**Kick-off: guarded FPV quadcopter for building surveys**

Several municipal building departments buy jointly by tender. Their surveyors want a small quadcopter, flown by first-person video, with guarded propellers, to look into roof voids, halls and plant rooms without scaffolding. Expect 300 a year. The price ceiling is €750 without battery, so parts and labour must stay under €480, and the video electronics take most of that.

It flies on 2.2-inch propellers from the departments' own packs: four cells, 15.2 V (17.4 V full), 720 mAh, 70 g, XT30 plug. Mean flight power is 90 W. We want five minutes with a fifth of the charge left, and full thrust of at least twice the take-off weight. Take-off mass must stay under the 250 g class limit. Without its pack, the craft must fit a case space of 190 x 165 mm in plan.

Their goggles fix the video system: a transmitter 33.5 mm square and 13 mm high with M2 threads on a 25.5 mm square, two stub antennas, and a camera 20 mm wide with two M2 threads a side, 17 mm apart. The view must adjust from level to 25 degrees up.

A sideways bump into a wall or post at 1 m/s must not let a blade touch anything. A 50 N push, up or down, at any motor must break nothing. The pack must stay on in a 50 g stop. Rooms are dry, up to 35 °C.

Users do their own repairs. They change packs without tools, change propellers without opening the body, and replace any frame piece singly with hand tools and no soldering.

We have milling, turning, sheet metal, welding, wire forming, sewing, several kinds of 3D printing and a small moulding press. Suppliers cover circuit boards, composites, castings, injection moulding, extrusions and plating.

# The design

**What 250 g and 90 W allow**

I expect 135 to 145 g dry, so 205 to 215 g with the pack. I size everything at 215 g, or 2.1 N. Four 55.9 mm discs have 0.0098 m² of area, so ideal hover power is 2.1^1.5 / √(2 × 1.2 × 0.0098) = 20 W. At 40% overall efficiency that is 50 W. The remaining 40 W covers the 8 W video transmitter and manoeuvring. Four fifths of the pack is 8.8 Wh, which lasts 5.8 minutes at 90 W.

**Keeping blades off the wall**

A deep duct round each propeller would guard it well and help in hover. But a printed frame of four ducts 15 mm high fills 146 × 146 × 15 mm, or 320 cm³, of build space, and one cracked duct scraps it. A flat plate with four rings at blade height is cut from sheet in one pass. The cost aim decides for the plate.

The blades' mid-height is 12.6 mm above the motors' mounting face. So the guard can't be the plate that carries the motors. It stands on 12 mm standoffs above a separate main plate and fills the height from 12 to 14 mm.

Each ring is 31.2 mm in inside radius and 34.8 mm outside, which leaves 3.2 mm at the blade tips. A 1 m/s bump carries ½ × 0.215 × 1² = 0.11 J. As a free ring 3.6 mm wide and 2 mm thick, it has a stiffness of about 32 N/mm. It gives 2.6 mm at 83 N, with 200 MPa under the blow. Beside the windows the ring narrows to 2.4 mm, and a quarter turn from the blow the stress there is about 270 MPa. The narrow parts soften the ring and the webs stiffen it, so the whole guard must be worked out before release, then bump-tested.

**How close the rotors can stand**

The transmitter sits in the middle, just above the blades. With rotor axes 70 mm apart, its rounded corners would hang 0.9 mm over the discs. At 76 mm they clear the tips by 3.3 mm. The guard is then 76 + 69.6 = 145.6 mm wide, inside the 165 mm case.

**Glass laminate instead of carbon**

Carbon is the usual choice for such plates: stiffer, and up to 10 g lighter over the three. It also costs several times as much, and it conducts, which shadows the aerials around it. The mass limit has 35 g to spare, so I take woven glass and epoxy, FR4 without copper. The board supplier drills and routes it with a 2 mm cutter, so inside corners are at least 1.1 mm in radius.

The main plate is 2.4 mm thick. The arm is weakest across its large window, 28 mm from the motor axis, where two strips with about 7.1 mm of width between them remain. A 50 N push gives 50 × 28 / (7.1 × 2.4² / 6) = 205 MPa, against about 415 MPa along the laminate's warp and 345 MPa across it. At 45 degrees it is weaker, so the plate's drawing must lay the weave along the arms. The guard and top plate are 2 mm.

**Transmitter inside, battery on top**

A pack underneath would be what the craft lands on. On top it is quick to change, and nothing has to be lifted.

Six 15 mm standoffs carry the top plate above the guard. The transmitter takes 13 mm, and 1.5 mm spacers hang it from the plate. The strap passes through that gap, where its sewn lap is two layers, 1.4 mm thick. The last 0.5 mm keeps the transmitter off the guard.

In a 50 g stop the pack pulls with 0.07 × 9.81 × 50 = 34 N, or 17 N on each side of the strap. A 15 mm webbing strap with hook and loop tape and a wire buckle holds it without tools. A grooved rubber pad resists sliding, but the strap tension that holds 34 N by friction must still be worked out.

**Motors and propellers**

I buy 1303 outrunners of 6000 rpm/V, driving directly. They give 5 mN·m continuously and 12 mN·m at peak. I estimate 1.7 N of thrust each at peak, 6.8 N in all, or 3.2 times the weight. Hover needs 0.53 N a rotor, so about 12 × 0.53 / 1.7 = 3.7 mN·m. Two small ball bearings carry each shaft, and a clip below takes the thrust. That thrust is a thirtieth of the arm's 50 N case.

Two M2 screws, 5 mm apart, hold each propeller and carry 12 / 5 = 2.4 N each. They are reached from above, because the top plate is cut back to 31 mm from each rotor axis.

**A camera that tilts behind a nose**

The camera turns on its upper screws between two 2 mm cheeks. The lower screws run in curved slots whose ends stop it at 0 and 28 degrees. In a 50 g stop the 16 g camera pulls with 8 N about 10 mm from the pivot. That asks for 5 N of friction at the lower screws. With a coefficient of 0.2, each must clamp with 12.5 N, or 4.4 MPa beside its slot, a tenth of PA12's strength.

The top plate runs forward as a nose over the lens. At 28 degrees the lens hood rises 0.3 mm above the plate's underside, so the nose has a window there.

**Prints that grip**

The camera cage, antenna mount, receiver mount and skids have shapes that flat sheet can't give. Four moulds at about €3,000 each would put €40 on every craft in the first year. Nylon powder printing needs no tools, and PA12 is tough in all directions. It hardly stretches, so the mounts grip through slit collars, drawn 0.2 mm tight on the 3.5 mm standoffs. The antennas are held by printed spring leaves.

The standoffs are turned from 6061-T6 and tapped M2 right through.

**Board and wiring**

One board holds the flight controller and all four motor controllers. It is turned 45 degrees, so each edge faces a motor and the leads run straight in along the arms. Silicone grommets keep vibration from the gyro.

The mean current is 90 / 15.2 = 5.9 A, with bursts of 30 A. The battery leads run under the guard, and a 25 V capacitor sits at the plug. A short in the leads could set the pack on fire, so the red one has a 30 A fuse just under the plug, held in the leads' sleeve. With about 50 mΩ in pack and leads, a short draws 17.4 / 0.05 = 350 A, twelve times the fuse's rating. Before release the fuse must be tested with the pack, to carry the 30 A bursts and to open on a short. The lead's sleeve hooks under a saddle on the tail mount and is tied there, to keep the pull of unplugging off the solder pads. The receiver and USB sockets are alike, so supply and ground lie on the same pins in both.

**Building and repairing it**

1. Skids and motors go on the main plate, then the board. The motor and battery leads are soldered while it lies open.
2. The receiver mount and short standoffs follow.
3. The guard is fitted with camera cage, long standoffs and camera, then screwed down.
4. The tail mount and antennas go on. The transmitter is laid on the guard and plugged in.
5. The top plate closes the stack and draws the transmitter up. Pad, strap and propellers come last.

The top plate comes off again while the transmitter stays plugged in. For a new main plate, the motors and board unscrew with their leads still soldered.

**Check against the brief**

- Take-off mass under 250 g: met by estimate, 205 to 215 g.
- Case space 190 × 165 mm: met, 167 × 145.6 mm at full camera tilt.
- Mean power 90 W and five minutes: to be tested; 5.8 minutes by calculation.
- Twice the weight in thrust: to be tested; 3.2 estimated.
- Tilt to 25 degrees: met, 28.
- Bump at 1 m/s: not shown yet, and to be tested; an even, free ring would leave about 0.6 mm at the blade tip.
- 50 N at a motor: 205 MPa at the arm's weakest section; to be tested, as window corners raise it. A push on the bell also goes through one of its two bearings, and an upward one through the clip. Bearings of this size have a static rating of only about 30 N, so 50 N may dent them. The motor must pass this test too, or give way to one with larger bearings.
- Pack in a 50 g stop: not shown yet; the strap tension must be worked out, then the hold tested, chiefly the tape.
- Rooms at 35 °C: to be tested, with the transmitter running on the ground.
- Pack, propeller and frame repairs: met; a new tail mount also needs a new cable tie, and a new top plate or receiver mount needs fresh adhesive tape.
- Cost: not costed; parts and labour must be priced against the €480 before release. The glass laminate, the flat guard and the untooled prints serve it.

Weak spots I accept, save that the open guard and the unfused capacitor and plug are still to be settled, and the fuse must pass its test before release:

- The guard is open above and below the blades, so a finger can reach them while the pack is changed. The flight board therefore keeps the motors locked from plugging in until the pilot arms them by a switch, and doesn't arm if the switch is already on. Each craft is checked for this before delivery, with its propellers off. The buyer must be asked whether so open a guard will do.
- Glass arms are softer than carbon, and nylon damps knocks less than a flexible print.
- The skid screws' heads sit only 0.2 mm above the soles, so worn skids must be changed early.
- Above about 15 degrees of tilt the lens hood stands ahead of the nose, by 2.3 mm at most.
- The battery pad covers most of the two slots beside it in the top plate, so they cool little.
- Nothing is sealed.
- A blown fuse drops the craft, but a shorted lead brings it down anyway. The fuse doesn't cut off a short in the plug or its capacitor, which lie ahead of it. The capacitor must move behind it, and the buyer must be asked whether the packs have fuses of their own. A new fuse must be soldered in.

design.py (build123d, millimetres) builds the pieces and their assembly, and ends with product, the parts list, where each made piece names the folder of its shop programs. Its other words: bodies: what moves as one, the first standing still; joins: how the copies of a body hold; joints: a tree, each at 0 in the pose drawn; holds_by: the pair that keeps a setting, or hand, or load; stops: copies that meet at the end of a range; cables: drawn only; order: each copy with the way it comes from, and how far; show: about six seconds of the product at work; in_place: wound, tied or threaded where it sits; yearly: how many are made in a year; spec: the ratings, loads, sizes and flows of such a product; drives: what moves each axis; tools: tool points with their payload; balances: it walks, flies, swims or balances. Part 1 of 2:

FILE: design.py
"""Osito 2.2: a guarded 2.2-inch FPV quadcopter. The camera looks toward -y, and the craft's own left is +x."""

import math

from build123d import *


# Layout
MOTOR_XY = 38  # each rotor axis from the middle, both ways
SKID_H = 3.6  # from the floor to the main plate
MAIN_T = 2.4
GUARD_T = 2
TOP_T = 2
SHORT_POST = 12
LONG_POST = 15
MAIN_TOP = SKID_H + MAIN_T
GUARD_Z = MAIN_TOP + SHORT_POST
GUARD_TOP = GUARD_Z + GUARD_T
TOP_Z = GUARD_TOP + LONG_POST
DECK_Z = TOP_Z + TOP_T
SHORT_R = 24.5  # short standoffs, on the x and y axes
BAY_X, BAY_Y = 9.7, 19.1  # long standoffs round the air unit
END_Y = 47.7  # long standoffs at nose and tail
SQUARE = 25.5  # the 25.5 mm M2 square of whoop boards and air units
M2, M2_PITCH, M2_CLEAR = 2, 0.4, 2.2
CORNER = 1.1  # least inside radius of a plate, for a 2 mm router
PLAY = 0.25  # each side, between a print and what it hugs
SNUG = 0.1  # each side, where a print is keyed to a plate
GRIP = 0.2  # by which a print's spring is drawn closer than what it holds
SLIT = 0.6  # frees such a spring
PRINT_HOLE = 2.4  # an M2 screw's hole in a print
QUARTERS = [(1, -1), (-1, -1), (-1, 1), (1, 1)]  # front left, front right, rear right, rear left
MOTORS = [(a * MOTOR_XY, b * MOTOR_XY) for a, b in QUARTERS]
SHORT_POSTS = [(0, -SHORT_R), (SHORT_R, 0), (-SHORT_R, 0), (0, SHORT_R)]
LONG_POSTS = [*((a * BAY_X, b * BAY_Y) for a, b in QUARTERS), (0, -END_Y), (0, END_Y)]
UNIT_HOLES = [(a * SQUARE / 2, b * SQUARE / 2) for a, b in QUARTERS]
BOARD_R = SQUARE / math.sqrt(2)  # the board's square is turned 45 degrees
BOARD_HOLES = [(BOARD_R, 0), (0, BOARD_R), (-BOARD_R, 0), (0, -BOARD_R)]

# Main plate
MOTOR_R = 4.5  # the motor's four M2 on a 9 mm circle
MOTOR_RELIEF = 4.2  # under the shaft's clip
PAD_LOBE = 2.3  # plate round each motor screw
PAD_HORN = 1.5  # radius of the pad's outer corner
ARM_SIDE = [(24.6, 0), (27.6, 21.5), (36.5, 33.5)]  # the arm's side edge, from the waist to the pad
ARM_END = [(33.5, 38.5), (20, 27.2), (0, 24)]  # its front or rear edge, from the pad to the middle
POST_EAR = 3.4  # round each short standoff
TRUSS_BIG = [(6, 21), (21.6, 25), (21.2, 15.5), (17.5, 11.5)]
TRUSS_SMALL = [(24, 18.5), (24.4, 24.6), (32, 31)]
MAIN_WINDOW = 16  # under the flight board

# Guard
RING_IN = 31.2
RING_OUT = 34.8
RING_WAIST = 33.6  # outside of a ring where it edges a window
BRIDGE_X = 55.5
BRIDGE_BLEND = 7
SIDE_WINDOW = (27.4, 51.3)
END_WINDOW = (27, 45.5)
GUARD_END = 51.5  # between the rings, at nose and tail
GUARD_WINDOW = 26  # cools the air unit

# Top plate
TOP_CLEAR = 31  # its flanks, about the rotor axes
WING_X = 22.6
STRAP_X = 21  # floor of the strap's recess
TAIL = [(0, 54), (9.8, 49.9)]  # tip and corner
NOSE = [(13.9, -57.4), (12.1, -66.5), (14.3, -78), (0, -82.6)]  # shoulder, neck, corner and tip
TOP_WAIST = 33.7  # edges of the long windows, about the rotor axes
TWIN_SLOT = (1.4, 29.8, 43.5)  # inner edge, from, to
OVAL = (6.6, 21.7, 23.6, 26.5)  # half width, flat side, widest, crown
LONG_WINDOW = (-21.7, -44, 2.7)  # from, to, and the bow of these ends
D_RADIUS, D_FLAT = 8, 1.8  # the D windows: a disc, cut off so far past its centre
KEY_Y, LENS_WINDOW_Y = -62.6, -69.8
VENT = (11.5, 2.6, 20)  # vents beside the pad: x, width, length

# Standoffs
POST_D = 3.5  # over the knurl
POST_LAND = 1.5  # plain length at each end of the knurl
CLAMP_D, CLAMP_GAP = 5.7, 1.2  # a print's slit collar on a standoff

# Skid
SKID_WALL = 1
SKID_RIM = 0.9  # stands above the main plate
SKID_TAPER = (0.6, 3)  # inward at the sole, and over what height
SKID_FLOOR = 1.4  # under the heads of the two screws that hold the skid
PLATE_SCREWS, SKID_SCREWS = (0, 180), (90, 270)  # one pair of a motor's screws bears on the plate itself
HEAD_BORE = 4.3
ARM_GAP = 8.6  # where the arm leaves the skid

# Motor: 1303 outrunner, 9 teeth and 12 magnets; heights from its mounting face
BELL_D = 16.8
FLUX_WALL = 0.5
FLUX_Z = (3.8, 7.8)
CAP_TOP = 9.5
SEAT_D, SEAT_Z, BOSS_Z = 7.8, 10.4, 8.3
SPOKE_Z, SPOKE_W, SPOKE_SPREAD = 8.6, 1.5, 24
RIM_W = 1.3
STATOR_D, STATOR_H, STATOR_Z = 13, 3, 4.3
TEETH, TOOTH_W, YOKE_D, SHOE_T, SLOT_GAP = 9, 1.1, 6.6, 0.5, 0.9
COIL_R, COIL_T = (3.8, 5.9), 0.6
MAGNETS, MAGNET_ARC, AIR_GAP = 12, 25, 0.2
TUBE_D, TUBE_TOP, FOOT_T = 5, 7.2, 2.4
SHAFT_D, SHAFT_SHORT = 1.5, 0.4  # it ends so far under the top of the hub, clear of the screw heads
BEARING_D, BEARING_W, RACE_D = 4, 2, 2.3  # 681XZZ, drawn as two rings without its balls and shields
BEARING_Z = (1.2, TUBE_TOP - BEARING_W)
CLIP_T, CLIP_GROOVE, SHIM_T = 0.3, 1.2, 0.2
LEAD_D = 1.1
LEAD_SLEEVE = (7, 13.5, 4.6, 1.9)  # from, to, width, height

# Propeller T2.2 x 1.6 x 3
HUB_D, HUB_H = 9.6, 4.4
HUB_FOOT, HUB_LIP = 8.4, 1.2  # it narrows downward from a plain lip
PROP_SCREW_L = 6.5  # ends flush with the underside of the bell's boss
PROP_SCREW_R = 2.5  # T-mount: two M2, 5 mm apart, about a 1.5 mm shaft
PROP_BORE = 1.55  # it centres the propeller
BLADES = 3
# radius, leading edge, trailing edge, rise from one to the other, thickness
BLADE = [(3.2, 1.9, -2.1, 2.3, 1.1), (6, 3.2, -3.5, 3.3, 0.95), (9, 4.3, -4.3, 3.6, 0.85), (13, 4.9, -4.5, 3.6, 0.75), (18, 4.7, -4.1, 3.2, 0.65),
         (23, 3.7, -3.4, 2, 0.5), (25.6, 2.8, -3, 1.5, 0.4), (27, 1.9, -2.8, 1.1, 0.33), (27.8, 0.2, -2.7, 0.7, 0.25)]
BLADE_EDGE = 0.12
CAMBER = 0.05  # of the chord
BLADE_ANGLES = [232, 160, 276, 263]

# Camera and cage
PIVOT_Y, PIVOT_Z = -61.5, 26.4
TILT, TILT_RANGE = 15, (0, 28)
CAMERA_W, CAMERA_H = 20, 21  # 20 mm camera mount, two M2 a side
CAMERA_HOLES = 17
OLD_CAMERA_HOLES, OLD_CAMERA_ARC = 9, (30, 60)  # the slot for the older camera; it ends well short of the guard's notch
CAMERA_BACK, CAMERA_FRONT, LENS_FRONT = 5.5, 6, 17  # from the screws
BARREL_D, HOOD_D, HOOD_L, GLASS_D = 18.4, 19.8, 2.5, 15
CHEEK = 2
CHEEK_TOP = (-52.5, -73)
CHEEK_NOSE = (-78.6, 22)
CHEEK_CHIN = (-77.5, 6.6)
CHEEK_HEEL = (-50.5, 6.6)
CAGE_BACK, WING_TOP = -47.6, 26
WING_X0, WING_Y, WING_BLEND = 4.7, -55.2, 6  # each wing runs from beside the sleeve out to its cheek
CAGE_WALL_Y = -51.5  # inside of the wall that ties the cheeks, above and below the guard
ROOF = (-67.5, 2)  # front edge and thickness
SLEEVE_D, SLEEVE_ROOT = 6.2, 1.8  # the sleeve's jaws are free from so far ahead of its middle
KEY_WALL = 2.3
KEY_RIBS, KEY_RIB_D, KEY_CRUSH = (5, 90, 175), 0.8, 0.1  # crush ribs round the key's bow
CABLE_X, CABLE_NOTCH = 2.7, 3  # the camera's cable passes beside the standoff
CAMERA_COVER = (9, 2.5, 5)  # over the cable's root

# Tail mount and video antennas
TAIL_WALL = 1.8
TAIL_FRONT, TAIL_BOTTOM, TAIL_RAKE = 40.2, 27.4, 14
AERIAL_Z, AERIAL_SPLAY, AERIAL_CROSS = 31, 18, 31.6  # height, angle, and the y where the axes cross
AERIAL_START = 11.6  # from that crossing to the stem's end, which stops on the mount's front wall
STEM_D, STEM_L = 3.4, 21.7
STEM_BORE, LEAD_SLOT = 3.65, 2.4  # the slot in the front wall passes the lead and its plug
LEAF = (1.5, 8, 4, 1.6)  # the leaf under each stem: tip and root from the stem's end, width, thickness
LEAF_OUT, CRADLE_L, CRADLE_H, CRADLE_GRIP = 0.5, 3, 0.9, 0.15  # it lies so far outboard, and carries a cradle at its tip
SADDLE_W, SADDLE_Z, SADDLE_BACK = 4.4, 23.4, (54.9, 56.1)  # for the battery lead: width, underside, and its face there and at the top
FOOT = (2.4, 1.6, 50.6)  # stands on the guard: width, depth, y
COLLAR_D, COLLAR_L = 6, 2.4
HEAD_D, HEAD_TIP_D, HEAD_SEAM, HEAD_L = 13.4, 12.2, 4, 15.2

# Receiver mount, receiver and control antenna
FORK_Z = (2.2, 7.2)
FORK_X = (8.6, 11.8)
FORK_Y = (28.2, 31.2, 45)  # cross bar from and to; ends of the prongs
DIPOLE_Y, DIPOLE_Z, DIPOLE_D, DIPOLE_SPAN = 42, 4.7, 1.5, 55
DIPOLE_SEAT, DIPOLE_THROAT, PRONG_MOUTH = DIPOLE_D - GRIP, 0.9, 2  # the prongs spring over the antenna, and pinch it
PRONG_SLIT = (34.2, 40.8, 1.6)  # from, to, height: it makes a stiff prong into two leaves
DIPOLE_CAP = (3.6, 7.2)  # diameter, length
DIPOLE_HUB = (7, 5, 3)
RECEIVER = (12, 3, 11)
POCKET_WALL, POCKET_TOP = 1.1, 11.5  # the receiver is taped to its front wall
JAW_TOP, JAW_ROOT, JAW_NECK = 8.4, 8, 4  # top of the collar, half width of the heel, width of the collar's neck
RECEIVER_Y = FORK_Y[0] + POCKET_WALL + RECEIVER[1] / 2

# Flight board, in its own frame: +y faces the rear right motor
BOARD_W, BOARD_T, BOARD_CORNER = 38, 1.6, 7.2
BOARD_HOLE = 3
BOARD_Z = MAIN_TOP + 3
BOARD_TOP = BOARD_Z + BOARD_T
GROMMET_D, GROMMET_TOP = 4.4, 1.4
NUT_H, LOCK_NUT_H = 1.6, 2.2
GROMMET_Z = MAIN_TOP + NUT_H
PAD_V = 17.2  # row of wire pads along each edge
PHASE_U, PHASE_HOLE = (-7, -3.8, -0.6), 1
BATTERY_U, BATTERY_V, BATTERY_HOLE = (5, 9.2), 16.6, 2  # plus, minus
SOCKET_U, SOCKET_V = 6.3, 18.2  # middle of each socket's mouth
SOCKET_DEPTH, SOCKET_H = 4.25, 2.9  # JST SH, 1 mm pitch
PLUG_IN, PLUG_OUT, PLUG_H = 3, 2, 1.9
PLUG_GRIP = 0.04  # of a socket's ribs on its plug
VIDEO_EDGE, USB_EDGE, RADIO_EDGE = 90, 180, 270

# Air unit
UNIT_W, UNIT_H, UNIT_GAP = 33.5, 13, 1.5
UNIT_Z = TOP_Z - UNIT_GAP - UNIT_H
UNIT_RIBS, UNIT_RIB_PITCH = 10, 2
UNIT_SOCKET = (-3.3, 3.8)  # x and height of the harness's socket, in the rear face
CAMERA_SOCKET = 8.3  # height, in the front face
COAX_X, COAX_Y, COAX_WELL = 5, 13.6, (3.6, 3)  # U.FL sockets for the antennas, in wells of this width and depth in the top
COAX_SOCKET, COAX_PLUG, COAX_GRIP = (2, 1.25), (2.5, 2, 3), 0.02  # U.FL: diameter, height, and the plug's tail

# Battery lead
PLUG_W, PLUG_T, PLUG_L, PLUG_PINS = 10.2, 5.2, 10.4, 5  # XT30
PLUG_MOUTH, PLUG_LEAN, PLUG_BARE = (68.5, 51.2), 30, 7
CUP_D, CUP_L = 2.6, 3
POWER_D = 2.9
CAN_D, CAN_L, CAN_FOOT, CAN_LEAN = 8, 14, (63.6, 23), 22
FUSE, FUSE_FOOT, FUSE_LEAN = (3.1, 3.1, 10.1), (-2, 59.2, 28.4), 11  # in the red lead, between the plug's cup and the wire
SHRINK = 0.6
LEAD_EXIT = (0, -0.6, -1)
# height, front, back, half width
SLEEVE = [(21, 54, 61, 3.8), (25, 55.4, 63, 4.1), (30, 56.6, 65, 4.3), (35, 57.4, 67, 4.6), (39, 58.6, 67.5, 5.2)]
SLEEVE_CORNER = 2.2
TOE = (7.2, 53.2, 21)  # width, front and underside of the sleeve's foot, which hooks under the saddle
TIE_Z, TIE_W, TIE_T, TIE_HEAD = 23.7, 2.5, 1, (3.6, 5, 4.7)  # cable tie 2.5 x 100

# Battery pad, strap and buckle
PAD_T = 3
PAD_RIM = (0.9, 1)  # width and thickness
PAD_HALF = (11.3, 15.3)
PAD_TAPER = (8, 7)  # half width of its ends, and the y where it starts to narrow
TREAD_X, TREAD_PITCH, TREAD_Y, TREAD_W, TREAD_DEEP = -2.5, 8.6, 14.2, 0.8, 1
STRAP_W, STRAP_T, STRAP_GAP = 15, 0.7, 0.05
STRAP_LAP = 19  # of the sewn end, under the top plate; with the bend, 1.5 widths for a box stitch
TAPE_T = 0.8  # hook tape and loop tape, each as they lie meshed
SEAM_IN, SEAM_W, SEAM_H = 1, 0.4, 0.25  # the stitching round the hook tape
STRAP_CROWN, STRAP_CROWN_R, STRAP_SLOPE, STRAP_RUN = (3, 39), 20.6, 41, 24
BUCKLE_D, BUCKLE_W, BUCKLE_R, BUCKLE_BUTT = 2, 19.2, 2.1, 0.2
BUCKLE_FOOT, BUCKLE_L, BUCKLE_LEAN = (20.2, 42.3), 15.6, 29

BOTTOM = (Align.CENTER, Align.CENTER, Align.MIN)


def polar(radius, angle, about=(0, 0)):
    return about[0] + radius * math.cos(math.radians(angle)), about[1] + radius * math.sin(math.radians(angle))


def corners(sketch, near, within=1.5):
    """The sketch's corners that lie by one of these points, or by its mirror images."""
    return [v for v in sketch.vertices() if any(math.dist((abs(v.X), abs(v.Y)), (abs(x), abs(y))) < within for x, y in near)]


def rounded(points, radius):
    with BuildSketch() as shape:
        with BuildLine():
            Polyline(*points, close=True)
        make_face()
        fillet(shape.vertices(), radius)
    return shape.sketch


def between_rings(width, length, centre, ring, radius=CORNER):
    """A window that is bounded by circles about the rotor axes."""
    with BuildSketch() as window:
        with Locations(centre):
            Rectangle(width, length)
        with Locations(*MOTORS):
            Circle(ring, mode=Mode.SUBTRACT)
        fillet(window.vertices(), radius)
    return window.sketch


def motor_pad(more=0):
    """The end of the rear left arm, about its motor: a lobe round each screw, and a horn that takes the knocks."""
    lobe, reach = PAD_LOBE + more, MOTOR_R + PAD_LOBE + more
    with BuildSketch() as pad:
        with BuildLine():
            Polyline((-MOTOR_R, lobe), (-lobe, lobe), (-lobe, MOTOR_R))
            RadiusArc((-lobe, MOTOR_R), (0, reach), lobe)
            Polyline((0, reach), (reach, reach), (reach, 0))
            RadiusArc((reach, 0), (MOTOR_R, -lobe), lobe)
            Polyline((MOTOR_R, -lobe), (lobe, -lobe), (lobe, -MOTOR_R))
            RadiusArc((lobe, -MOTOR_R), (0, -reach), lobe)
            RadiusArc((0, -reach), (-reach, 0), reach)
            RadiusArc((-reach, 0), (-MOTOR_R, lobe), lobe)
        make_face()
        fillet(corners(pad, [(lobe, lobe)], 0.1), 2 - more)
        fillet(corners(pad, [(reach, reach)], 0.1), PAD_HORN + more)
    return pad.sketch


def main_outline():
    with BuildSketch() as plate:
        with BuildLine():
            ThreePointArc(*ARM_SIDE)
            Line(ARM_SIDE[-1], ARM_END[0])
            ThreePointArc(*ARM_END)
            Polyline(ARM_END[-1], (0, 0), ARM_SIDE[0])
        make_face()
        with Locations((MOTOR_XY, MOTOR_XY)):
            add(motor_pad())
        add(rounded(TRUSS_BIG, 1.5), mode=Mode.SUBTRACT)
        add(rounded(TRUSS_SMALL, CORNER), mode=Mode.SUBTRACT)
        mirror(about=Plane.YZ)
        mirror(about=Plane.XZ)
        with Locations(*SHORT_POSTS):
            Circle(POST_EAR)
        fillet(corners(plate, [(SHORT_R, POST_EAR), (POST_EAR, SHORT_R)], 0.8), 2.5)
        fillet(corners(plate, [(MOTOR_XY - 3.7, MOTOR_XY - 6.2), (MOTOR_XY - 6.6, MOTOR_XY - 2.2)], 1.4), CORNER)
        RectangleRounded(MAIN_WINDOW, MAIN_WINDOW, 3, rotation=45, mode=Mode.SUBTRACT)
    return plate.sketch


def make_main_plate():
    with BuildPart() as plate:
        extrude(main_outline(), MAIN_T)
        with Locations(*SHORT_POSTS, *BOARD_HOLES):
            Hole(M2_CLEAR / 2)
        with Locations(*MOTORS):
            Hole(MOTOR_RELIEF / 2)
            with PolarLocations(MOTOR_R, 4):
                Hole(M2_CLEAR / 2)
    return plate.part


def guard_outline(more=0):
    """The guard without its openings."""
    with BuildSketch() as guard:
        with Locations(*MOTORS):
            Circle(RING_OUT + more)
        Rectangle(2 * (BRIDGE_X + more), MOTOR_XY)
        Rectangle(MOTOR_XY, 2 * (GUARD_END + more))
        fillet([v for v in guard.vertices() if abs(v.Y) < 12], BRIDGE_BLEND)
        fillet([v for v in guard.vertices() if abs(v.X) < 12], 2)
    return guard.sketch


def make_guard_plate():
    with BuildPart() as guard:
        with BuildSketch():
            add(guard_outline())
            with Locations(*MOTORS):
                Circle(RING_IN, mode=Mode.SUBTRACT)
            with PolarLocations(0, 2):
                add(between_rings(SIDE_WINDOW[1] - SIDE_WINDOW[0], 20, (sum(SIDE_WINDOW) / 2, 0), RING_WAIST), mode=Mode.SUBTRACT)
                add(between_rings(20, END_WINDOW[1] - END_WINDOW[0], (0, sum(END_WINDOW) / 2), RING_WAIST, 1.5), mode=Mode.SUBTRACT)
            RectangleRounded(GUARD_WINDOW, GUARD_WINDOW, 5, rotation=45, mode=Mode.SUBTRACT)
        extrude(amount=GUARD_T)
        with Locations(*SHORT_POSTS, *LONG_POSTS):
            Hole(M2_CLEAR / 2)
    return guard.part


def top_outline():
    shoulder, neck, corner, tip = NOSE
    with BuildSketch() as plate:
        with BuildLine():
            Polyline(TAIL[1], (WING_X, MOTOR_XY), (WING_X, -MOTOR_XY), shoulder)
            ThreePointArc(shoulder, neck, corner)
            mirror(about=Plane.YZ)
            ThreePointArc(corner, tip, (-corner[0], corner[1]))
            ThreePointArc(TAIL[1], TAIL[0], (-TAIL[1][0], TAIL[1][1]))
        make_face()
        with Locations(*MOTORS):
            Circle(TOP_CLEAR, mode=Mode.SUBTRACT)
        with Locations((STRAP_X + 5, 0), (-STRAP_X - 5, 0)):
            RectangleRounded(10, STRAP_W + 2 * CORNER, CORNER, mode=Mode.SUBTRACT)
        fillet(corners(plate, [TAIL[1], corner, shoulder, (WING_X, 11)], 1), 2)
        fillet(corners(plate, [(WING_X, STRAP_W / 2 + CORNER)], 0.1), 0.4)
    return plate.sketch


def d_window(less=0):
    """Its flat side faces -y."""
    with BuildSketch() as window:
        Circle(D_RADIUS - less)
        split(bisect_by=Plane.XZ.offset(D_FLAT - less), keep=Keep.BOTTOM)
        fillet(window.vertices(), max(1.5 - less, 0.5))
    return window.sketch


def make_top_plate():
    with BuildSketch() as oval:
        half, flat, widest, crown = OVAL
        with BuildLine():
            Polyline((-half, widest), (-half, flat), (half, flat), (half, widest))
            ThreePointArc((half, widest), (0, crown), (-half, widest))
        make_face()
        fillet(oval.vertices().group_by(Axis.Y)[-1], 1.4)
        fillet(oval.vertices().group_by(Axis.Y)[0], 1.1)
    with BuildSketch() as long_window:
        start, end, bow = LONG_WINDOW
        with BuildLine():
            ThreePointArc((-8, start - bow), (0, start), (8, start - bow))
            ThreePointArc((-8, end + bow), (0, end), (8, end + bow))
            Line((-8, start - bow), (-8, end + bow))
            Line((8, start - bow), (8, end + bow))
        make_face()
        with Locations(*MOTORS):
            Circle(TOP_WAIST, mode=Mode.SUBTRACT)
        fillet(long_window.vertices().filter_by(lambda v: abs(v.X) > 3), 1.5)
    inner, start, end = TWIN_SLOT
    slot = between_rings(10, end - start, (inner + 5, (start + end) / 2), TOP_WAIST)
    with BuildPart() as plate:
        with BuildSketch():
            add(top_outline())
            add([oval.sketch, long_window.sketch, slot, slot.mirror(Plane.YZ)], mode=Mode.SUBTRACT)
            with Locations(Pos(0, KEY_Y), Pos(0, LENS_WINDOW_Y) * Rot(0, 0, 180)):
                add(d_window(), mode=Mode.SUBTRACT)
            with Locations((VENT[0], 0), (-VENT[0], 0)):
                SlotOverall(VENT[2], VENT[1], rotation=90, mode=Mode.SUBTRACT)
        extrude(amount=TOP_T)
        with Locations(*LONG_POSTS, *UNIT_HOLES):
            Hole(M2_CLEAR / 2)
    return plate.part


def make_standoff(length):
    """Knurled between its lands, and tapped M2 right through."""
    with BuildPart() as post:
        Cylinder(POST_D / 2, length, align=BOTTOM)
        chamfer(post.edges().filter_by(GeomType.CIRCLE), 0.15)
        Hole(M2 / 2)
    return post.part


def make_short_standoff():
    return make_standoff(SHORT_POST)


def make_long_standoff():
    return make_standoff(LONG_POST)


def make_skid():
    with BuildPart() as skid:
        with BuildSketch():
            add(motor_pad(SKID_WALL + PLAY - SKID_TAPER[0]))
        with BuildSketch(Plane.XY.offset(SKID_TAPER[1])) as full:
            add(motor_pad(SKID_WALL + PLAY))
        loft(ruled=True)
        extrude(full.sketch, MAIN_TOP + SKID_RIM - SKID_TAPER[1], dir=(0, 0, 1))
        fillet(skid.edges().group_by(Axis.Z)[-1], 0.5)
        with BuildSketch(Plane.XY.offset(SKID_H)):
            add(motor_pad(PLAY))
            with Locations(polar(8, 225)):
                Rectangle(10, ARM_GAP, rotation=45)
        extrude(amount=MAIN_TOP, mode=Mode.SUBTRACT)
        with Locations(*[polar(MOTOR_R, a) for a in PLATE_SCREWS]):
            Hole(HEAD_BORE / 2)
        with Locations(*[polar(MOTOR_R, a) for a in SKID_SCREWS]):
            Hole(PRINT_HOLE / 2)
            Cylinder(HEAD_BORE / 2, SKID_H - SKID_FLOOR, align=BOTTOM, mode=Mode.SUBTRACT)
    return skid.part


def clamp_bore(height, gap_toward):
    """What is cut from a collar so that it grips a standoff: a tight bore with a lead-in at both ends, and the slit."""
    radius, lead = (POST_D - GRIP) / 2, 0.3
    with BuildPart() as bore:
        with BuildSketch(Plane.XZ):
            Polygon((0, 0), (radius + lead, 0), (radius, 2 * lead), (radius, height - 2 * lead), (radius + lead, height), (0, height), align=None)
        revolve(axis=Axis.Z)
        Box(POST_D, CLAMP_GAP, height, align=(Align.MIN, Align.CENTER, Align.MIN), rotation=(0, 0, gap_toward))
    return bore.part


def cage_plan():
    outer = CAMERA_W / 2 + CHEEK
    half = [(WING_X0, CAGE_BACK), (outer, WING_Y), (outer, NOSE[-1][1])]
    with BuildSketch() as plan:
        Polygon(*[(-x, y) for x, y in half], *half[::-1], align=None)
        fillet(corners(plan, [half[1]], 0.1), WING_BLEND)
    return plan.sketch


def make_camera_cage():
    outer, sleeve_h = CAMERA_W / 2 + CHEEK, WING_TOP - GUARD_TOP
    with BuildPart() as cage:
        with BuildSketch(Plane.YZ) as side:
            with BuildLine():
                Polyline((CAGE_BACK, WING_TOP), (CHEEK_TOP[0], WING_TOP), (CHEEK_TOP[0], TOP_Z), (CHEEK_TOP[1], TOP_Z), CHEEK_NOSE, CHEEK_CHIN, CHEEK_HEEL, (CAGE_BACK, GUARD_Z), close=True)
            make_face()
            fillet(corners(side, [CHEEK_CHIN], 0.1), 7)
            fillet(corners(side, [CHEEK_HEEL], 0.1), 12)
            fillet(corners(side, [CHEEK_NOSE], 0.1), 12)
            fillet(corners(side, [(CHEEK_TOP[0], WING_TOP)], 0.1), 1)
        extrude(amount=outer, both=True)
        extrude(cage_plan(), TOP_Z, dir=(0, 0, 1), mode=Mode.INTERSECT)
        # Room for the camera: walled behind up to the wings' top, and open above them and ahead of the roof
        for z0, z1, back in ((0, WING_TOP, CAGE_WALL_Y), (WING_TOP, TOP_Z - ROOF[1], CAGE_BACK), (TOP_Z - ROOF[1], TOP_Z, ROOF[0])):
            with BuildSketch(Plane.XY.offset(z0)):
                offset(cage_plan(), -CHEEK)
                split(bisect_by=Plane.XZ.offset(-back))
            extrude(amount=z1 - z0, mode=Mode.SUBTRACT)
        with Locations((0, -END_Y)):
            Cylinder(HEAD_BORE / 2 + PLAY, GUARD_Z, align=BOTTOM, mode=Mode.SUBTRACT)  # for the standoff's screw
        # The sleeve is a slit collar: its jaws grip the front standoff
        with Locations((0, -END_Y, GUARD_TOP)):
            with Locations((0, -SLEEVE_ROOT)):
                Box(SLEEVE_D + 2 * SLIT, SLEEVE_D, sleeve_h, align=(Align.CENTER, Align.MIN, Align.MIN), mode=Mode.SUBTRACT)
            Cylinder(SLEEVE_D / 2, sleeve_h, align=BOTTOM)
            add(clamp_bore(sleeve_h, 90), mode=Mode.SUBTRACT)
        with BuildSketch(Plane.XZ.offset(END_Y)):
            with Locations((CABLE_X, WING_TOP)):
                Circle(CABLE_NOTCH / 2)
        extrude(amount=-CAGE_WALL_Y - END_Y, both=True, mode=Mode.SUBTRACT)
        # The key, and the ribs that the top plate's window crushes
        extrude(Pos(0, KEY_Y, TOP_Z) * d_window(SNUG), TOP_T, dir=(0, 0, 1))
        chamfer(cage.edges().group_by(Axis.Z)[-1], 0.3)
        with Locations(*[(*polar(D_RADIUS + KEY_CRUSH - KEY_RIB_D / 2, a, (0, KEY_Y)), TOP_Z) for a in KEY_RIBS]):
            Cylinder(KEY_RIB_D / 2, TOP_T / 2, align=BOTTOM)
            with Locations((0, 0, TOP_T / 2)):
                Cone(KEY_RIB_D / 2, KEY_RIB_D / 8, 0.6, align=BOTTOM)
        extrude(Pos(0, KEY_Y, TOP_Z - ROOF[1]) * d_window(KEY_WALL), ROOF[1] + TOP_T, dir=(0, 0, 1), mode=Mode.SUBTRACT)
        extrude(Pos(0, 0, GUARD_Z - PLAY) * guard_outline(PLAY), GUARD_T + PLAY, dir=(0, 0, 1), mode=Mode.SUBTRACT)
        with BuildSketch(Plane.YZ):
            with Locations((PIVOT_Y, PIVOT_Z)):
                Circle(PRINT_HOLE / 2)
            for radius, (low, high) in ((CAMERA_HOLES, TILT_RANGE), (OLD_CAMERA_HOLES, OLD_CAMERA_ARC)):
                slack = math.degrees((PRINT_HOLE - M2) / 2 / radius)  # the screw meets the slot's ends at the ends of the range
                with BuildLine(mode=Mode.PRIVATE) as way:
                    CenterArc((PIVOT_Y, PIVOT_Z), radius, 270 - high + slack, high - low - 2 * slack)
                SlotArc(way.wire(), PRINT_HOLE)
        extrude(amount=outer, both=True, mode=Mode.SUBTRACT)
    return cage.part


def cradle(base):
    """On a leaf that lies so far below a stem's axis (+y is down): hollowed to the stem, with a ramp at both ends, and set a little too high."""
    radius, ramp = STEM_D / 2, 0.4
    with BuildPart() as block:
        with Locations((0, base)):
            Box(LEAF[2] - 2 * LEAF_OUT, CRADLE_H, CRADLE_L, align=(Align.CENTER, Align.MAX, Align.MIN))
        with BuildSketch(Plane.XZ.offset(CRADLE_GRIP)):
            Polygon((0, 0), (radius + ramp, 0), (radius, 2 * ramp), (radius, CRADLE_L - 3 * ramp), (radius + ramp, CRADLE_L), (0, CRADLE_L), align=None)
        revolve(axis=Axis((0, -CRADLE_GRIP, 0), (0, 0, 1)), mode=Mode.SUBTRACT)
    return block.part


def make_tail_mount():
    """It stands between guard and top plate on a slit collar; each antenna is pressed up into its bore by a leaf."""
    tip, root, width, thick = LEAF
    floor, clamp_h = AERIAL_Z - TAIL_BOTTOM, TAIL_BOTTOM - SLIT - SADDLE_Z
    with BuildSketch() as tail:
        add(top_outline())
        split(bisect_by=Plane.XZ.offset(-TAIL_FRONT + 3), keep=Keep.BOTTOM)
    with BuildPart() as mount:
        with BuildSketch(Plane.XY.offset(TAIL_BOTTOM)):
            offset(tail.sketch, TAIL_WALL)
            split(bisect_by=Plane.XZ.offset(-TAIL_FRONT), keep=Keep.BOTTOM)
        extrude(amount=DECK_Z - TAIL_BOTTOM)
        split(bisect_by=Plane((0, TAIL_FRONT, TOP_Z), z_dir=(0, *polar(1, TAIL_RAKE))))
        chamfer(mount.edges().group_by(Axis.Z)[0], 0.6)
        fillet(mount.edges().group_by(Axis.Z)[-1], 0.5)
        with BuildSketch(Plane.XY.offset(TOP_Z)):
            offset(tail.sketch, SNUG)
        extrude(amount=TOP_T, mode=Mode.SUBTRACT)
        for side, at in zip((1, -1), AERIAL_AT):  # along the stem; +y is down
            with Locations(at * Pos(0, (STEM_BORE - STEM_D) / 2)):
                Cylinder(STEM_BORE / 2, STEM_L, align=BOTTOM, mode=Mode.SUBTRACT)
            with Locations(at * Pos(0, 0, root + 2)):
                Cone(STEM_D / 2, STEM_D / 2 + 1.2, 4, align=BOTTOM, mode=Mode.SUBTRACT)  # lead-in
            with Locations(at * Pos(0, -LEAD_SLOT / 2)):
                Box(LEAD_SLOT, 2 * floor, 3, align=(Align.CENTER, Align.MIN, Align.MAX), mode=Mode.SUBTRACT)
            with Locations(at * Pos(side * LEAF_OUT, floor, root)):
                Box(width + 2 * SLIT, thick + CRADLE_H + SLIT, root - tip + SLIT, align=(Align.CENTER, Align.MAX, Align.MAX), mode=Mode.SUBTRACT)
                Box(width, thick, root - tip, align=(Align.CENTER, Align.MAX, Align.MAX))
            with Locations(at * Pos(0, 0, tip)):
                add(cradle(floor - thick))
        with BuildSketch(Plane.YZ):  # the saddle, which the battery lead is tied to
            Polygon((END_Y + SLEEVE_ROOT, SADDLE_Z), (SADDLE_BACK[0], SADDLE_Z), (SADDLE_BACK[1], TAIL_BOTTOM), (SADDLE_BACK[0], TAIL_BOTTOM + 1), (END_Y + SLEEVE_ROOT, TAIL_BOTTOM + 1), align=None)
        extrude(amount=SADDLE_W / 2, both=True)
        with Locations((0, FOOT[2], GUARD_TOP)):
            Box(*FOOT[:2], SADDLE_Z - GUARD_TOP, align=BOTTOM)
        with Locations((0, END_Y, SADDLE_Z)):
            Cylinder(CLAMP_D / 2, clamp_h, align=BOTTOM)
            add(clamp_bore(clamp_h, 270), mode=Mode.SUBTRACT)
        with Locations((0, END_Y, SADDLE_Z + clamp_h)):
            Cylinder(POST_D / 2 + GRIP, LONG_POST, align=BOTTOM, mode=Mode.SUBTRACT)
    return mount.part


def make_receiver_mount():
    low, high = FORK_Z
    start, bar, end = FORK_Y
    with BuildPart() as mount:
        with BuildSketch(Plane.XY.offset(low)) as fork:
            with Locations((0, start)):
                Rectangle(2 * FORK_X[1], end - start, align=(Align.CENTER, Align.MIN))
            with Locations((0, bar)):
                Rectangle(2 * FORK_X[0], end, align=(Align.CENTER, Align.MIN), mode=Mode.SUBTRACT)
            fillet(fork.vertices().group_by(Axis.Y)[0], 3)
            fillet(corners(fork, [(FORK_X[0], bar)], 0.1), 1)
        extrude(amount=high - low)
        # The heel fits the main plate's rear edge; a lip lies under the plate, clear of the screw's head, and a slit collar above it
        with BuildSketch(Plane.XY.offset(low)):
            with Locations((0, start)):
                Rectangle(2 * JAW_ROOT, start - SHORT_R + 2, align=(Align.CENTER, Align.MAX))
            with Locations((0, SHORT_R)):
                Circle(POST_EAR)
                Circle(HEAD_BORE / 2, mode=Mode.SUBTRACT)
        extrude(amount=MAIN_TOP - low)
        with BuildSketch(Plane.XY.offset(SKID_H - PLAY)):
            offset(main_outline(), PLAY)
        extrude(amount=MAIN_T + PLAY, mode=Mode.SUBTRACT)
        with Locations((0, SHORT_R, MAIN_TOP)):
            Box(JAW_NECK, start - SHORT_R, JAW_TOP - MAIN_TOP, align=(Align.CENTER, Align.MIN, Align.MIN))
            Cylinder(CLAMP_D / 2, JAW_TOP - MAIN_TOP, align=BOTTOM)
            add(clamp_bore(JAW_TOP - MAIN_TOP, 270), mode=Mode.SUBTRACT)
        with Locations((0, RECEIVER_Y + PLAY, low)):
            Box(RECEIVER[0] + 2 * (PLAY + POCKET_WALL), RECEIVER[1] + 2 * (PLAY + POCKET_WALL), POCKET_TOP - low, align=BOTTOM)
        with Locations((0, RECEIVER_Y + PLAY, SKID_H)):
            Box(RECEIVER[0] + 2 * PLAY, RECEIVER[1] + 2 * PLAY, RECEIVER[2], align=BOTTOM, mode=Mode.SUBTRACT)
        with BuildSketch(Plane.YZ):  # the antenna snaps in from behind, between the two leaves of each prong
            root, tip, height = PRONG_SLIT
            with Locations(((root + tip) / 2, DIPOLE_Z)):
                SlotOverall(tip - root, height)
            with Locations((DIPOLE_Y, DIPOLE_Z)):
                Circle(DIPOLE_SEAT / 2)
                Rectangle(2 * (end - DIPOLE_Y), DIPOLE_THROAT)
                Polygon((1, DIPOLE_THROAT / 2), (1, -DIPOLE_THROAT / 2), (end - DIPOLE_Y, -PRONG_MOUTH / 2), (end - DIPOLE_Y, PRONG_MOUTH / 2), align=None)
        extrude(amount=FORK_X[1], both=True, mode=Mode.SUBTRACT)
    return mount.part


def make_battery_pad():
    (x, y), (end, start) = PAD_HALF, PAD_TAPER
    half = [(end, y), (x, start), (x, -start), (end, -y)]
    outline = rounded([*((-a, b) for a, b in half), *half[::-1]], 2)
    with BuildPart() as pad:
        extrude(outline, PAD_T, dir=(0, 0, 1))
        with BuildSketch():
            offset(outline, PAD_RIM[0])
        extrude(amount=PAD_RIM[1])
        with BuildSketch(Plane.XY.offset(PAD_T - TREAD_DEEP)):
            slant = math.degrees(math.atan2(2 * TREAD_Y, TREAD_PITCH))
            with Locations(*[(TREAD_X + (k + 0.5) * TREAD_PITCH, 0) for k in range(-2, 2)]):
                for turn in (slant, -slant):
                    Rectangle(4 * y, TREAD_W, rotation=turn)
        extrude(amount=TREAD_DEEP, mode=Mode.SUBTRACT)
    return pad.part


def strap_rounds():
    """The strap's middle line from its sewn end: centre (x, z) and radius of each bend, anticlockwise if positive."""
    layer, loop, tight, under = STRAP_T + STRAP_GAP, (BUCKLE_D + STRAP_T) / 2, 1.5 * STRAP_T, STRAP_CROWN_R - STRAP_T - 2 * TAPE_T
    corner = (STRAP_X - math.sqrt(STRAP_T ** 2 - (STRAP_T - STRAP_GAP) ** 2), TOP_Z + STRAP_T - STRAP_GAP)
    leg, normal = corner[0] + tight, 90 + STRAP_SLOPE
    slope = lambda x, radius: polar(under - radius, normal, STRAP_CROWN)[1] + math.tan(math.radians(STRAP_SLOPE)) * (x - polar(under - radius, normal, STRAP_CROWN)[0])
    return [((corner[0] - STRAP_LAP, corner[1] - tight - layer), 0), (corner, tight + layer), ((leg + layer - 4, DECK_Z + 1.5), 4), (BUCKLE_FOOT, loop), ((leg - 2, DECK_Z + 0.8), -2),
            (corner, -tight), ((-corner[0], corner[1]), -tight), ((3 - leg, slope(3 - leg, 3)), -3), (polar(under - 10, normal, STRAP_CROWN), -10),
            (polar(BUCKLE_L, 90 + BUCKLE_LEAN, BUCKLE_FOOT), loop), *tail_rounds()[1:]]


def tail_rounds(less=0):
    """The strap's free tail from its crown on, so much shorter at each end."""
    start, bend = polar(STRAP_CROWN_R, 90, STRAP_CROWN), polar(STRAP_CROWN_R, 90 + STRAP_SLOPE, STRAP_CROWN)
    return [(polar(2 * SEAM_IN - less, 0, start), 0), (STRAP_CROWN, STRAP_CROWN_R), (polar(STRAP_RUN - less, 180 + STRAP_SLOPE, bend), 0)]


def headings_of(rounds):
    """The heading of each straight between two bends."""
    return [math.degrees(math.atan2(b[1] - a[1], b[0] - a[0]) - math.asin((rb - ra) / math.dist(a, b))) for (a, ra), (b, rb) in zip(rounds, rounds[1:])]


def band(rounds, sides, width):
    """A band along these bends; its two faces lie so far to the right of their line."""
    headings = headings_of(rounds)
    with BuildPart() as strip:
        with BuildSketch(Plane.XZ):
            with BuildLine():
                ends = []
                for side in sides:
                    spot = lambda k, heading: polar(rounds[k][1] + side, heading - 90, rounds[k][0])
                    for k, heading in enumerate(headings):
                        Line(spot(k, heading), spot(k + 1, heading))
                        if k:
                            turn = math.copysign((math.copysign(1, rounds[k][1]) * (heading - headings[k - 1])) % 360, rounds[k][1])
                            ThreePointArc(*(spot(k, headings[k - 1] + turn * s) for s in (0, 0.5, 1)))
                    ends.append((spot(0, headings[0]), spot(-1, headings[-1])))
                for a, b in zip(*ends):
                    Line(a, b)
            make_face()
        extrude(amount=width / 2, both=True)
    return strip.part


def make_strap():
    return band(strap_rounds(), (STRAP_T / 2, -STRAP_T / 2), STRAP_W)


def make_hook_tape():
    """Under the free tail."""
    return band(tail_rounds(), (-STRAP_T / 2, -STRAP_T / 2 - TAPE_T), STRAP_W)


def make_loop_tape():
    """On the run that the tail is folded back on, as far as the buckle."""
    rounds = strap_rounds()[7:10]
    (low, low_r), bend, (bar, bar_r) = rounds
    first, last = headings_of(rounds)
    start, end = polar(low_r, first - 90, low), polar(BUCKLE_D, last + 180, polar(bar_r, last - 90, bar))
    return band([(start, 0), bend, (end, 0)], (-STRAP_T / 2, -STRAP_T / 2 - TAPE_T), STRAP_W)


def make_strap_seam():
    """The stitches round the hook tape, drawn as one bead"""
    with BuildPart() as seam:
        for less, mode in ((SEAM_IN, Mode.ADD), (SEAM_IN + SEAM_W, Mode.SUBTRACT)):
            add(band(tail_rounds(less), (STRAP_T / 2, STRAP_T / 2 + SEAM_H), STRAP_W - 2 * less), mode=mode)
    return seam.part


def make_buckle():
    """A ring of wire; its ends butt inside the strap's sewn loop."""
    half = BUCKLE_W / 2
    with BuildPart() as buckle:
        with BuildLine():
            FilletPolyline((0, BUCKLE_BUTT / 2), (0, half), (BUCKLE_L, half), (BUCKLE_L, -half), (0, -half), (0, -BUCKLE_BUTT / 2), radius=BUCKLE_R)
        with BuildSketch(Plane.XZ.offset(-BUCKLE_BUTT / 2)):
            Circle(BUCKLE_D / 2)
        sweep()
    return buckle.part


def board_outline():
    with BuildSketch() as board:
        Rectangle(BOARD_W, BOARD_W)
        chamfer(board.vertices(), BOARD_CORNER)
    return board.sketch


def make_flight_board():
    with BuildPart() as board:
        extrude(board_outline(), BOARD_T)
        with Locations(*UNIT_HOLES):
            Hole(BOARD_HOLE / 2)
        with PolarLocations(0, 4):
            with Locations(*[(u, PAD_V) for u in PHASE_U]):
                Hole(PHASE_HOLE / 2)
        with Locations(*[(u, BATTERY_V) for u in BATTERY_U]):
            Hole(BATTERY_HOLE / 2)
    return board.part


# Bought: the motor, part by part. Its leads leave toward -x, -y.
def make_motor_base():
    with BuildPart() as base:
        with BuildSketch():
            Circle(MOTOR_R - 0.3)
            with PolarLocations(MOTOR_R, 4):
                Circle(1.9)
            with Locations(polar(LEAD_SLEEVE[0] / 2, 225)):
                Rectangle(LEAD_SLEEVE[0], LEAD_SLEEVE[2], rotation=45)
        extrude(amount=FOOT_T)
        Cylinder(YOKE_D / 2 - 0.2, STATOR_Z, align=BOTTOM)
        Cylinder(TUBE_D / 2, TUBE_TOP, align=BOTTOM)
        Hole(BEARING_D / 2 - 0.3)
        Cylinder(BEARING_D / 2, BEARING_Z[0] + BEARING_W, align=BOTTOM, mode=Mode.SUBTRACT)
        with Locations((0, 0, BEARING_Z[1])):
            Cylinder(BEARING_D / 2, BEARING_W, align=BOTTOM, mode=Mode.SUBTRACT)
        with PolarLocations(MOTOR_R, 4):
            Cylinder(M2 / 2, FOOT_T, align=BOTTOM, mode=Mode.SUBTRACT)
    return base.part


def make_motor_stator():
    with BuildPart() as stator:
        with BuildSketch():
            Circle(STATOR_D / 2)
            Circle(STATOR_D / 2 - SHOE_T, mode=Mode.SUBTRACT)
            with PolarLocations(STATOR_D / 2, TEETH, 180 / TEETH):
                Rectangle(4 * SHOE_T, SLOT_GAP, mode=Mode.SUBTRACT)
            Circle(YOKE_D / 2)
            with PolarLocations((STATOR_D + YOKE_D) / 4 - SHOE_T / 2, TEETH):
                Rectangle((STATOR_D - YOKE_D) / 2, TOOTH_W)
            Circle(TUBE_D / 2, mode=Mode.SUBTRACT)
        extrude(amount=STATOR_H)
    return stator.part


def make_motor_coil():
    with BuildPart() as coil:
        with BuildSketch(Plane.YZ.offset(COIL_R[0])):
            with Locations((0, STATOR_H / 2)):
                RectangleRounded(TOOTH_W + 2 * COIL_T, STATOR_H + 2 * COIL_T, COIL_T + 0.2)
                Rectangle(TOOTH_W, STATOR_H, mode=Mode.SUBTRACT)
        extrude(amount=COIL_R[1] - COIL_R[0])
    return coil.part


def make_ring(outside, bore, length):
    with BuildPart() as ring:
        Cylinder(outside / 2, length, align=BOTTOM)
        Hole(bore / 2)
    return ring.part


def make_motor_magnet():
    with BuildPart() as magnet:
        with BuildSketch(Plane.XZ):
            with Locations((STATOR_D / 2 + AIR_GAP, 0)):
                Rectangle((BELL_D - STATOR_D) / 2 - FLUX_WALL - AIR_GAP, STATOR_H, align=Align.MIN)
        revolve(axis=Axis.Z, revolution_arc=MAGNET_ARC)
    return magnet.part

def make_motor_cap():
    rim, bore = BELL_D / 2, BELL_D / 2 - RIM_W
    with BuildPart() as cap:
        with BuildSketch(Plane.XZ):
            Polygon((bore, STATOR_Z + STATOR_H), (rim - FLUX_WALL, STATOR_Z + STATOR_H), (rim - FLUX_WALL, FLUX_Z[1]), (rim, FLUX_Z[1]), (rim, CAP_TOP - 0.7), (rim - 0.6, CAP_TOP), (bore, CAP_TOP), align=None)
            Polygon((SHAFT_D / 2, TUBE_TOP), (RACE_D / 2, TUBE_TOP), (RACE_D / 2, BOSS_Z), (SEAT_D / 2, BOSS_Z), (SEAT_D / 2, SEAT_Z), (SHAFT_D / 2, SEAT_Z), align=None)
        revolve(axis=Axis.Z)
        with BuildSketch(Plane.XY.offset(SPOKE_Z)):  # six spokes, in three V pairs
            for turn in range(60, 360, 120):
                for side in (1, -1):
                    with BuildLine(mode=Mode.PRIVATE) as spoke:
                        Line(polar(SEAT_D / 2 - 0.6, turn + side * 6), polar(bore - 0.1, turn + side * SPOKE_SPREAD))
                    SlotArc(spoke.wire(), SPOKE_W)
        extrude(amount=CAP_TOP - SPOKE_Z)
        with Locations((0, PROP_SCREW_R), (0, -PROP_SCREW_R)):
            Hole(M2 / 2)
    return cap.part


def make_motor_shaft():
    with BuildPart() as shaft:
        with Locations((0, 0, 0.3)):
            Cylinder(SHAFT_D / 2, SEAT_Z + HUB_H - SHAFT_SHORT - 0.3, align=BOTTOM)
        chamfer(shaft.edges().filter_by(GeomType.CIRCLE), 0.15)
        with BuildSketch(Plane.XY.offset(BEARING_Z[0] - SHIM_T - CLIP_T)):
            Circle(SHAFT_D)
            Circle(CLIP_GROOVE / 2, mode=Mode.SUBTRACT)
        extrude(amount=CLIP_T, mode=Mode.SUBTRACT)
    return shaft.part


def make_motor_clip():
    with BuildPart() as clip:
        with BuildSketch():
            Circle(1.5)
            Circle(CLIP_GROOVE / 2, mode=Mode.SUBTRACT)
            Rectangle(2, 0.8 * CLIP_GROOVE, align=(Align.MIN, Align.CENTER), mode=Mode.SUBTRACT)
        extrude(amount=CLIP_T)
    return clip.part


def make_motor_lead_sleeve():
    start, end, width, height = LEAD_SLEEVE
    with BuildPart() as sleeve:
        with BuildSketch(Plane.YZ.offset(start)):
            with Locations((0, height / 2)):
                RectangleRounded(width, height, 0.8)
                SlotOverall(width - 0.8, LEAD_D + 0.1, mode=Mode.SUBTRACT)
        extrude(amount=end - start)
    return sleeve.part


# Bought: the propellers
def blade_section(row, hand):
    """A cambered section across the blade; hand 1 turns anticlockwise, seen from above."""
    radius, lead, trail, rise, thick = row
    spot = lambda s, up: Vector(radius, hand * (trail + (lead - trail) * s), HUB_H / 2 + rise * (s - 0.5) + up)
    skin = lambda side: [spot(s, CAMBER * (lead - trail) * 4 * s * (1 - s) + side * (BLADE_EDGE + (thick - BLADE_EDGE) * full) / 2)
                         for s, full in ((0, 0), (0.2, 0.4), (0.45, 0.8), (0.7, 1), (0.9, 0.7), (1, 0))]
    upper, lower = skin(1), skin(-1)
    return Face(Wire([Edge.make_spline(upper), Edge.make_line(upper[-1], lower[-1]), Edge.make_spline(lower[::-1]), Edge.make_line(lower[0], upper[0])]))


def make_propeller(hand):
    with BuildPart() as blade:
        loft([blade_section(row, hand) for row in BLADE])
    with BuildPart() as propeller:
        Cone(HUB_FOOT / 2, HUB_D / 2, HUB_H - HUB_LIP, align=BOTTOM, rotation=(0, 0, 60))
        with Locations((0, 0, HUB_H - HUB_LIP)):
            Cylinder(HUB_D / 2, HUB_LIP, align=BOTTOM, rotation=(0, 0, 60))
        with PolarLocations(0, BLADES):
            add(blade.part)
        Hole(PROP_BORE / 2)
        with Locations((0, PROP_SCREW_R), (0, -PROP_SCREW_R)):
            Hole(M2_CLEAR / 2)
    return propeller.part


def make_propeller_ccw():
    return make_propeller(1)


def make_propeller_cw():
    return make_propeller(-1)


# Bought: video, radio and power parts
def make_camera():
    """About its pivot, looking along -y."""
    middle = -CAMERA_HOLES / 2
    with BuildPart() as camera:
        with Locations((0, (CAMERA_BACK - CAMERA_FRONT) / 2, middle)):
            Box(CAMERA_W, CAMERA_BACK + CAMERA_FRONT, CAMERA_H)
        chamfer(camera.edges().filter_by(Axis.Z).group_by(Axis.Y)[-1], 3.3)
        chamfer(camera.edges().filter_by(Axis.X).group_by(Axis.Y)[0], 0.8)
        with Locations((0, CAMERA_BACK, -0.5)):
            Box(*CAMERA_COVER, align=(Align.CENTER, Align.MIN, Align.CENTER))
        with BuildSketch(Plane.XY.offset(middle)):
            Polygon((0, -CAMERA_FRONT), (BARREL_D / 2, -CAMERA_FRONT), (BARREL_D / 2, HOOD_L - LENS_FRONT + 0.7), (HOOD_D / 2, HOOD_L - LENS_FRONT), (HOOD_D / 2, 0.6 - LENS_FRONT),
                    (HOOD_D / 2 - 0.6, -LENS_FRONT), (GLASS_D / 2 + 1, -LENS_FRONT), (GLASS_D / 2, 1 - LENS_FRONT), (GLASS_D / 2, 3 - LENS_FRONT), (0, 3 - LENS_FRONT), align=None)
        revolve(axis=Axis((0, 0, middle), (0, 1, 0)))
        with Locations(*[Pos(side * CAMERA_W / 2, 0, z) * Rot(0, 90, 0) for side in (1, -1) for z in (0, -CAMERA_HOLES)]):
            Cylinder(M2 / 2, 6, mode=Mode.SUBTRACT)
    return camera.part


def make_camera_lens():
    with BuildPart() as lens:
        with BuildSketch():
            with BuildLine():
                Polyline((0, -LENS_FRONT), (0, 3 - LENS_FRONT), (GLASS_D / 2, 3 - LENS_FRONT), (GLASS_D / 2, 1.8 - LENS_FRONT))
                TangentArc((0, -LENS_FRONT), (GLASS_D / 2, 1.8 - LENS_FRONT), tangent=(1, 0))
            make_face()
        revolve(axis=Axis.Y)
    return lens.part


def make_air_unit():
    """Two ribbed shells round the video transmitter's boards."""
    with BuildPart() as unit:
        with BuildSketch():
            RectangleRounded(UNIT_W, UNIT_W, 3)
        extrude(amount=UNIT_H)
        chamfer(unit.edges().filter_by(Axis.Z, reverse=True), 0.5)
        with BuildSketch(Plane.XY.offset(UNIT_H / 2)):  # the seam between the shells
            Rectangle(2 * UNIT_W, 2 * UNIT_W)
            RectangleRounded(UNIT_W - 0.6, UNIT_W - 0.6, 2.7, mode=Mode.SUBTRACT)
        extrude(amount=0.3, mode=Mode.SUBTRACT)
        with Locations((0, 0, UNIT_H), (0, 0, 0)):
            with GridLocations(UNIT_RIB_PITCH, 0, UNIT_RIBS, 1):
                Box(UNIT_RIB_PITCH / 2, UNIT_W - 4, 1.6, mode=Mode.SUBTRACT)
        for ways, place in ((6, (UNIT_SOCKET[0], UNIT_W / 2, UNIT_SOCKET[1])), (5, (0, -UNIT_W / 2, CAMERA_SOCKET))):
            with Locations(place):
                Box(plug_width(ways) - PLUG_GRIP, 2 * PLUG_IN, PLUG_H, mode=Mode.SUBTRACT)
        with Locations(*[(x, COAX_Y, UNIT_H - COAX_WELL[1]) for x in (COAX_X, -COAX_X)]):
            with Locations((0, -COAX_WELL[0] / 2)):
                Box(COAX_WELL[0], UNIT_W / 2, COAX_WELL[1], align=(Align.CENTER, Align.MIN, Align.MIN), mode=Mode.SUBTRACT)
            Cylinder(COAX_SOCKET[0] / 2, COAX_SOCKET[1], align=BOTTOM)
        with BuildSketch(Plane.YZ.offset(UNIT_W / 2)):
            with Locations((0, 9.4)):
                SlotOverall(8.4, 2.6)  # USB-C
            with Locations((0, 3.6)):
                Rectangle(11.5, 1.2)  # microSD
        extrude(amount=-6, mode=Mode.SUBTRACT)
        with Locations(*UNIT_HOLES):
            Hole(M2 / 2)
    return unit.part


def make_video_antenna():
    neck = STEM_L + COLLAR_L
    with BuildPart() as antenna:
        with BuildSketch(Plane.XZ) as half:
            Polygon((0, 0), (STEM_D / 2 - 0.4, 0), (STEM_D / 2, 0.6), (STEM_D / 2, STEM_L), (COLLAR_D / 2, STEM_L), (COLLAR_D / 2, neck), (HEAD_D / 2, neck), (HEAD_D / 2, neck + HEAD_SEAM - 0.1),
                    (HEAD_D / 2 - 0.2, neck + HEAD_SEAM), (HEAD_D / 2, neck + HEAD_SEAM + 0.1), (HEAD_TIP_D / 2, neck + HEAD_L), (0, neck + HEAD_L), align=None)
            fillet(corners(half, [(HEAD_D / 2, neck), (HEAD_TIP_D / 2, neck + HEAD_L)], 0.1), 1)
            fillet(corners(half, [(COLLAR_D / 2, STEM_L)], 0.1), 0.4)
        revolve(axis=Axis.Z)
        with Locations((0, 0, neck + HEAD_SEAM + 2)):
            with PolarLocations(HEAD_D / 2 + 0.1, 3, 80):
                Box(2.2, 1.4, HEAD_L, align=BOTTOM, mode=Mode.SUBTRACT)
    return antenna.part


def make_receiver():
    with BuildPart() as receiver:
        Box(*RECEIVER, align=BOTTOM)
        chamfer(receiver.edges().filter_by(Axis.X), 0.5)
    return receiver.part


def make_control_antenna():
    cap_d, cap_l = DIPOLE_CAP
    with BuildPart() as antenna:
        with BuildSketch() as half:
            Rectangle(DIPOLE_SPAN - cap_l, DIPOLE_D / 2, align=(Align.CENTER, Align.MIN))
            with GridLocations(DIPOLE_SPAN - cap_l, 0, 2, 1):
                Rectangle(cap_l, cap_d / 2, align=(Align.CENTER, Align.MIN))
            fillet(corners(half, [(DIPOLE_SPAN / 2, cap_d / 2)], 0.1), cap_d / 2 - 0.1)
            fillet(corners(half, [(DIPOLE_SPAN / 2 - cap_l, cap_d / 2)], 0.1), 0.6)
        revolve(axis=Axis.X)
        with BuildSketch():
            with Locations((0, -1)):
                RectangleRounded(*DIPOLE_HUB[:2], 1.5)
        extrude(amount=DIPOLE_HUB[2] / 2, both=True)
    return antenna.part


def plug_width(ways):
    return ways + 1


def make_socket(ways):
    """JST SH, side entry; its mouth lies at y = 0 and faces +y."""
    with BuildPart() as socket:
        Box(ways + 2, SOCKET_DEPTH, SOCKET_H, align=(Align.CENTER, Align.MAX, Align.MIN))
        with Locations((0, 0, SOCKET_H / 2)):
            Box(plug_width(ways) - PLUG_GRIP, 2 * PLUG_IN, PLUG_H, mode=Mode.SUBTRACT)
    return socket.part


def make_plug(ways):
    with BuildPart() as plug:
        Box(plug_width(ways), PLUG_IN, PLUG_H, align=(Align.CENTER, Align.MAX, Align.CENTER))
        Box(plug_width(ways), PLUG_OUT, PLUG_H, align=(Align.CENTER, Align.MIN, Align.CENTER))
        with Locations((0, PLUG_OUT)):
            Box(ways + 2, 1, PLUG_H, align=(Align.CENTER, Align.MAX, Align.CENTER))  # its ears
    return plug.part


def make_antenna_plug():
    """U.FL; its lead leaves toward +y."""
    diameter, height, tail = COAX_PLUG
    with BuildPart() as plug:
        Cylinder(diameter / 2, height, align=BOTTOM)
        Box(height, tail, height, align=(Align.CENTER, Align.MIN, Align.MIN))
        Cylinder((COAX_SOCKET[0] - COAX_GRIP) / 2, COAX_SOCKET[1], align=BOTTOM, mode=Mode.SUBTRACT)
        Box(diameter, 0.2, COAX_SOCKET[1], align=BOTTOM, mode=Mode.SUBTRACT)  # slit, so that it springs
    return plug.part


def plug_section(more=0):
    """XT30: the two cut corners key it."""
    with BuildSketch() as section:
        Rectangle(PLUG_W + 2 * more, PLUG_T + 2 * more)
        chamfer(section.vertices().group_by(Axis.X)[-1], 1.3 + 0.6 * more)
        fillet(section.vertices(), 0.6 + more)
    return section.sketch


def make_battery_plug():
    """Its mouth lies at z = 0."""
    with BuildPart() as plug:
        extrude(plug_section(), PLUG_L, dir=(0, 0, -1))
        extrude(plug_section(-0.5), 6, dir=(0, 0, -1), mode=Mode.SUBTRACT)
        with GridLocations(PLUG_PINS, 0, 2, 1):
            Hole(1)
    return plug.part


def make_battery_pin():
    with BuildPart() as pin:
        with BuildSketch(Plane.XZ) as half:
            Polygon((0, -1), (0, -PLUG_L - CUP_L), (CUP_D / 2, -PLUG_L - CUP_L), (CUP_D / 2, -PLUG_L), (1, -PLUG_L), (1, -1), align=None)
            fillet(corners(half, [(1, 1)], 0.1), 0.7)
        revolve(axis=Axis.Z)
        for turn in (0, 90):
            Box(CUP_D, 0.25, 10, rotation=(0, 0, turn), mode=Mode.SUBTRACT)  # slit, so that it springs
    return pin.part


def make_capacitor():
    with BuildPart() as can:
        Cylinder(CAN_D / 2, CAN_L, align=BOTTOM)
        fillet(can.edges().filter_by(GeomType.CIRCLE), 0.6)
    return can.part


def make_fuse():
    """The red lead is soldered to its two ends."""
    with BuildPart() as fuse:
        Box(*FUSE, align=BOTTOM)
    return fuse.part


def make_lead_sleeve():
    """Lined heat-shrink tube, as it sits on the plug, the capacitor, the fuse and both leads."""
    with BuildPart() as pod:
        with Locations(CAN_AT * Pos(0, 0, -SHRINK)):
            Cylinder(CAN_D / 2 + SHRINK, CAN_L + 2 * SHRINK, align=BOTTOM)
        fillet(pod.edges().filter_by(GeomType.CIRCLE), 1.8)
    with BuildPart() as sleeve:
        for z, front, back, half in SLEEVE:
            with BuildSketch(Plane.XY.offset(z)):
                with Locations((0, (front + back) / 2)):
                    RectangleRounded(2 * half, back - front, SLEEVE_CORNER)
        for depth in (PLUG_L, PLUG_BARE):
            with BuildSketch(Plane(PLUG_AT).offset(-depth)):
                RectangleRounded(PLUG_W + 2 * SHRINK, PLUG_T + 2 * SHRINK, 1.2)
        loft()
        add(pod.part)
        with BuildSketch(Plane.XY.offset(TOE[2])):
            with Locations((0, TOE[1])):
                RectangleRounded(TOE[0], TOE[0], 1.5, align=(Align.CENTER, Align.MIN))
        extrude(amount=SADDLE_Z - TOE[2])
        extrude(PLUG_AT * plug_section(), PLUG_L, dir=-Plane(PLUG_AT).z_dir, mode=Mode.SUBTRACT)
        with Locations(CAN_AT):
            add(make_capacitor(), mode=Mode.SUBTRACT)
        with Locations(FUSE_AT):
            Box(*FUSE, align=BOTTOM, mode=Mode.SUBTRACT)
        with Locations(PLUG_AT * Pos(-PLUG_PINS / 2, 0, -PLUG_L - CUP_L)):
            Cylinder(POWER_D / 2 + 0.1, CUP_L + 0.5, align=BOTTOM, mode=Mode.SUBTRACT)  # round the cup above the fuse
        # The red lead starts at the fuse, the black one at the plug
        for start, points, more in ((FUSE_AT, [(FUSE_AT * Pos(0, 0, 0.3)).position, sleeved_lead(-1)[-1]], 0), (PLUG_AT, sleeved_lead(1), 0.1)):
            with BuildLine() as way:
                Spline(*points, tangents=[-Plane(start).z_dir, LEAD_EXIT])
            with BuildSketch(Plane(way.line @ 0, z_dir=way.line % 0)):
                Circle(POWER_D / 2 + more)
            sweep(mode=Mode.SUBTRACT)
    return sleeve.part
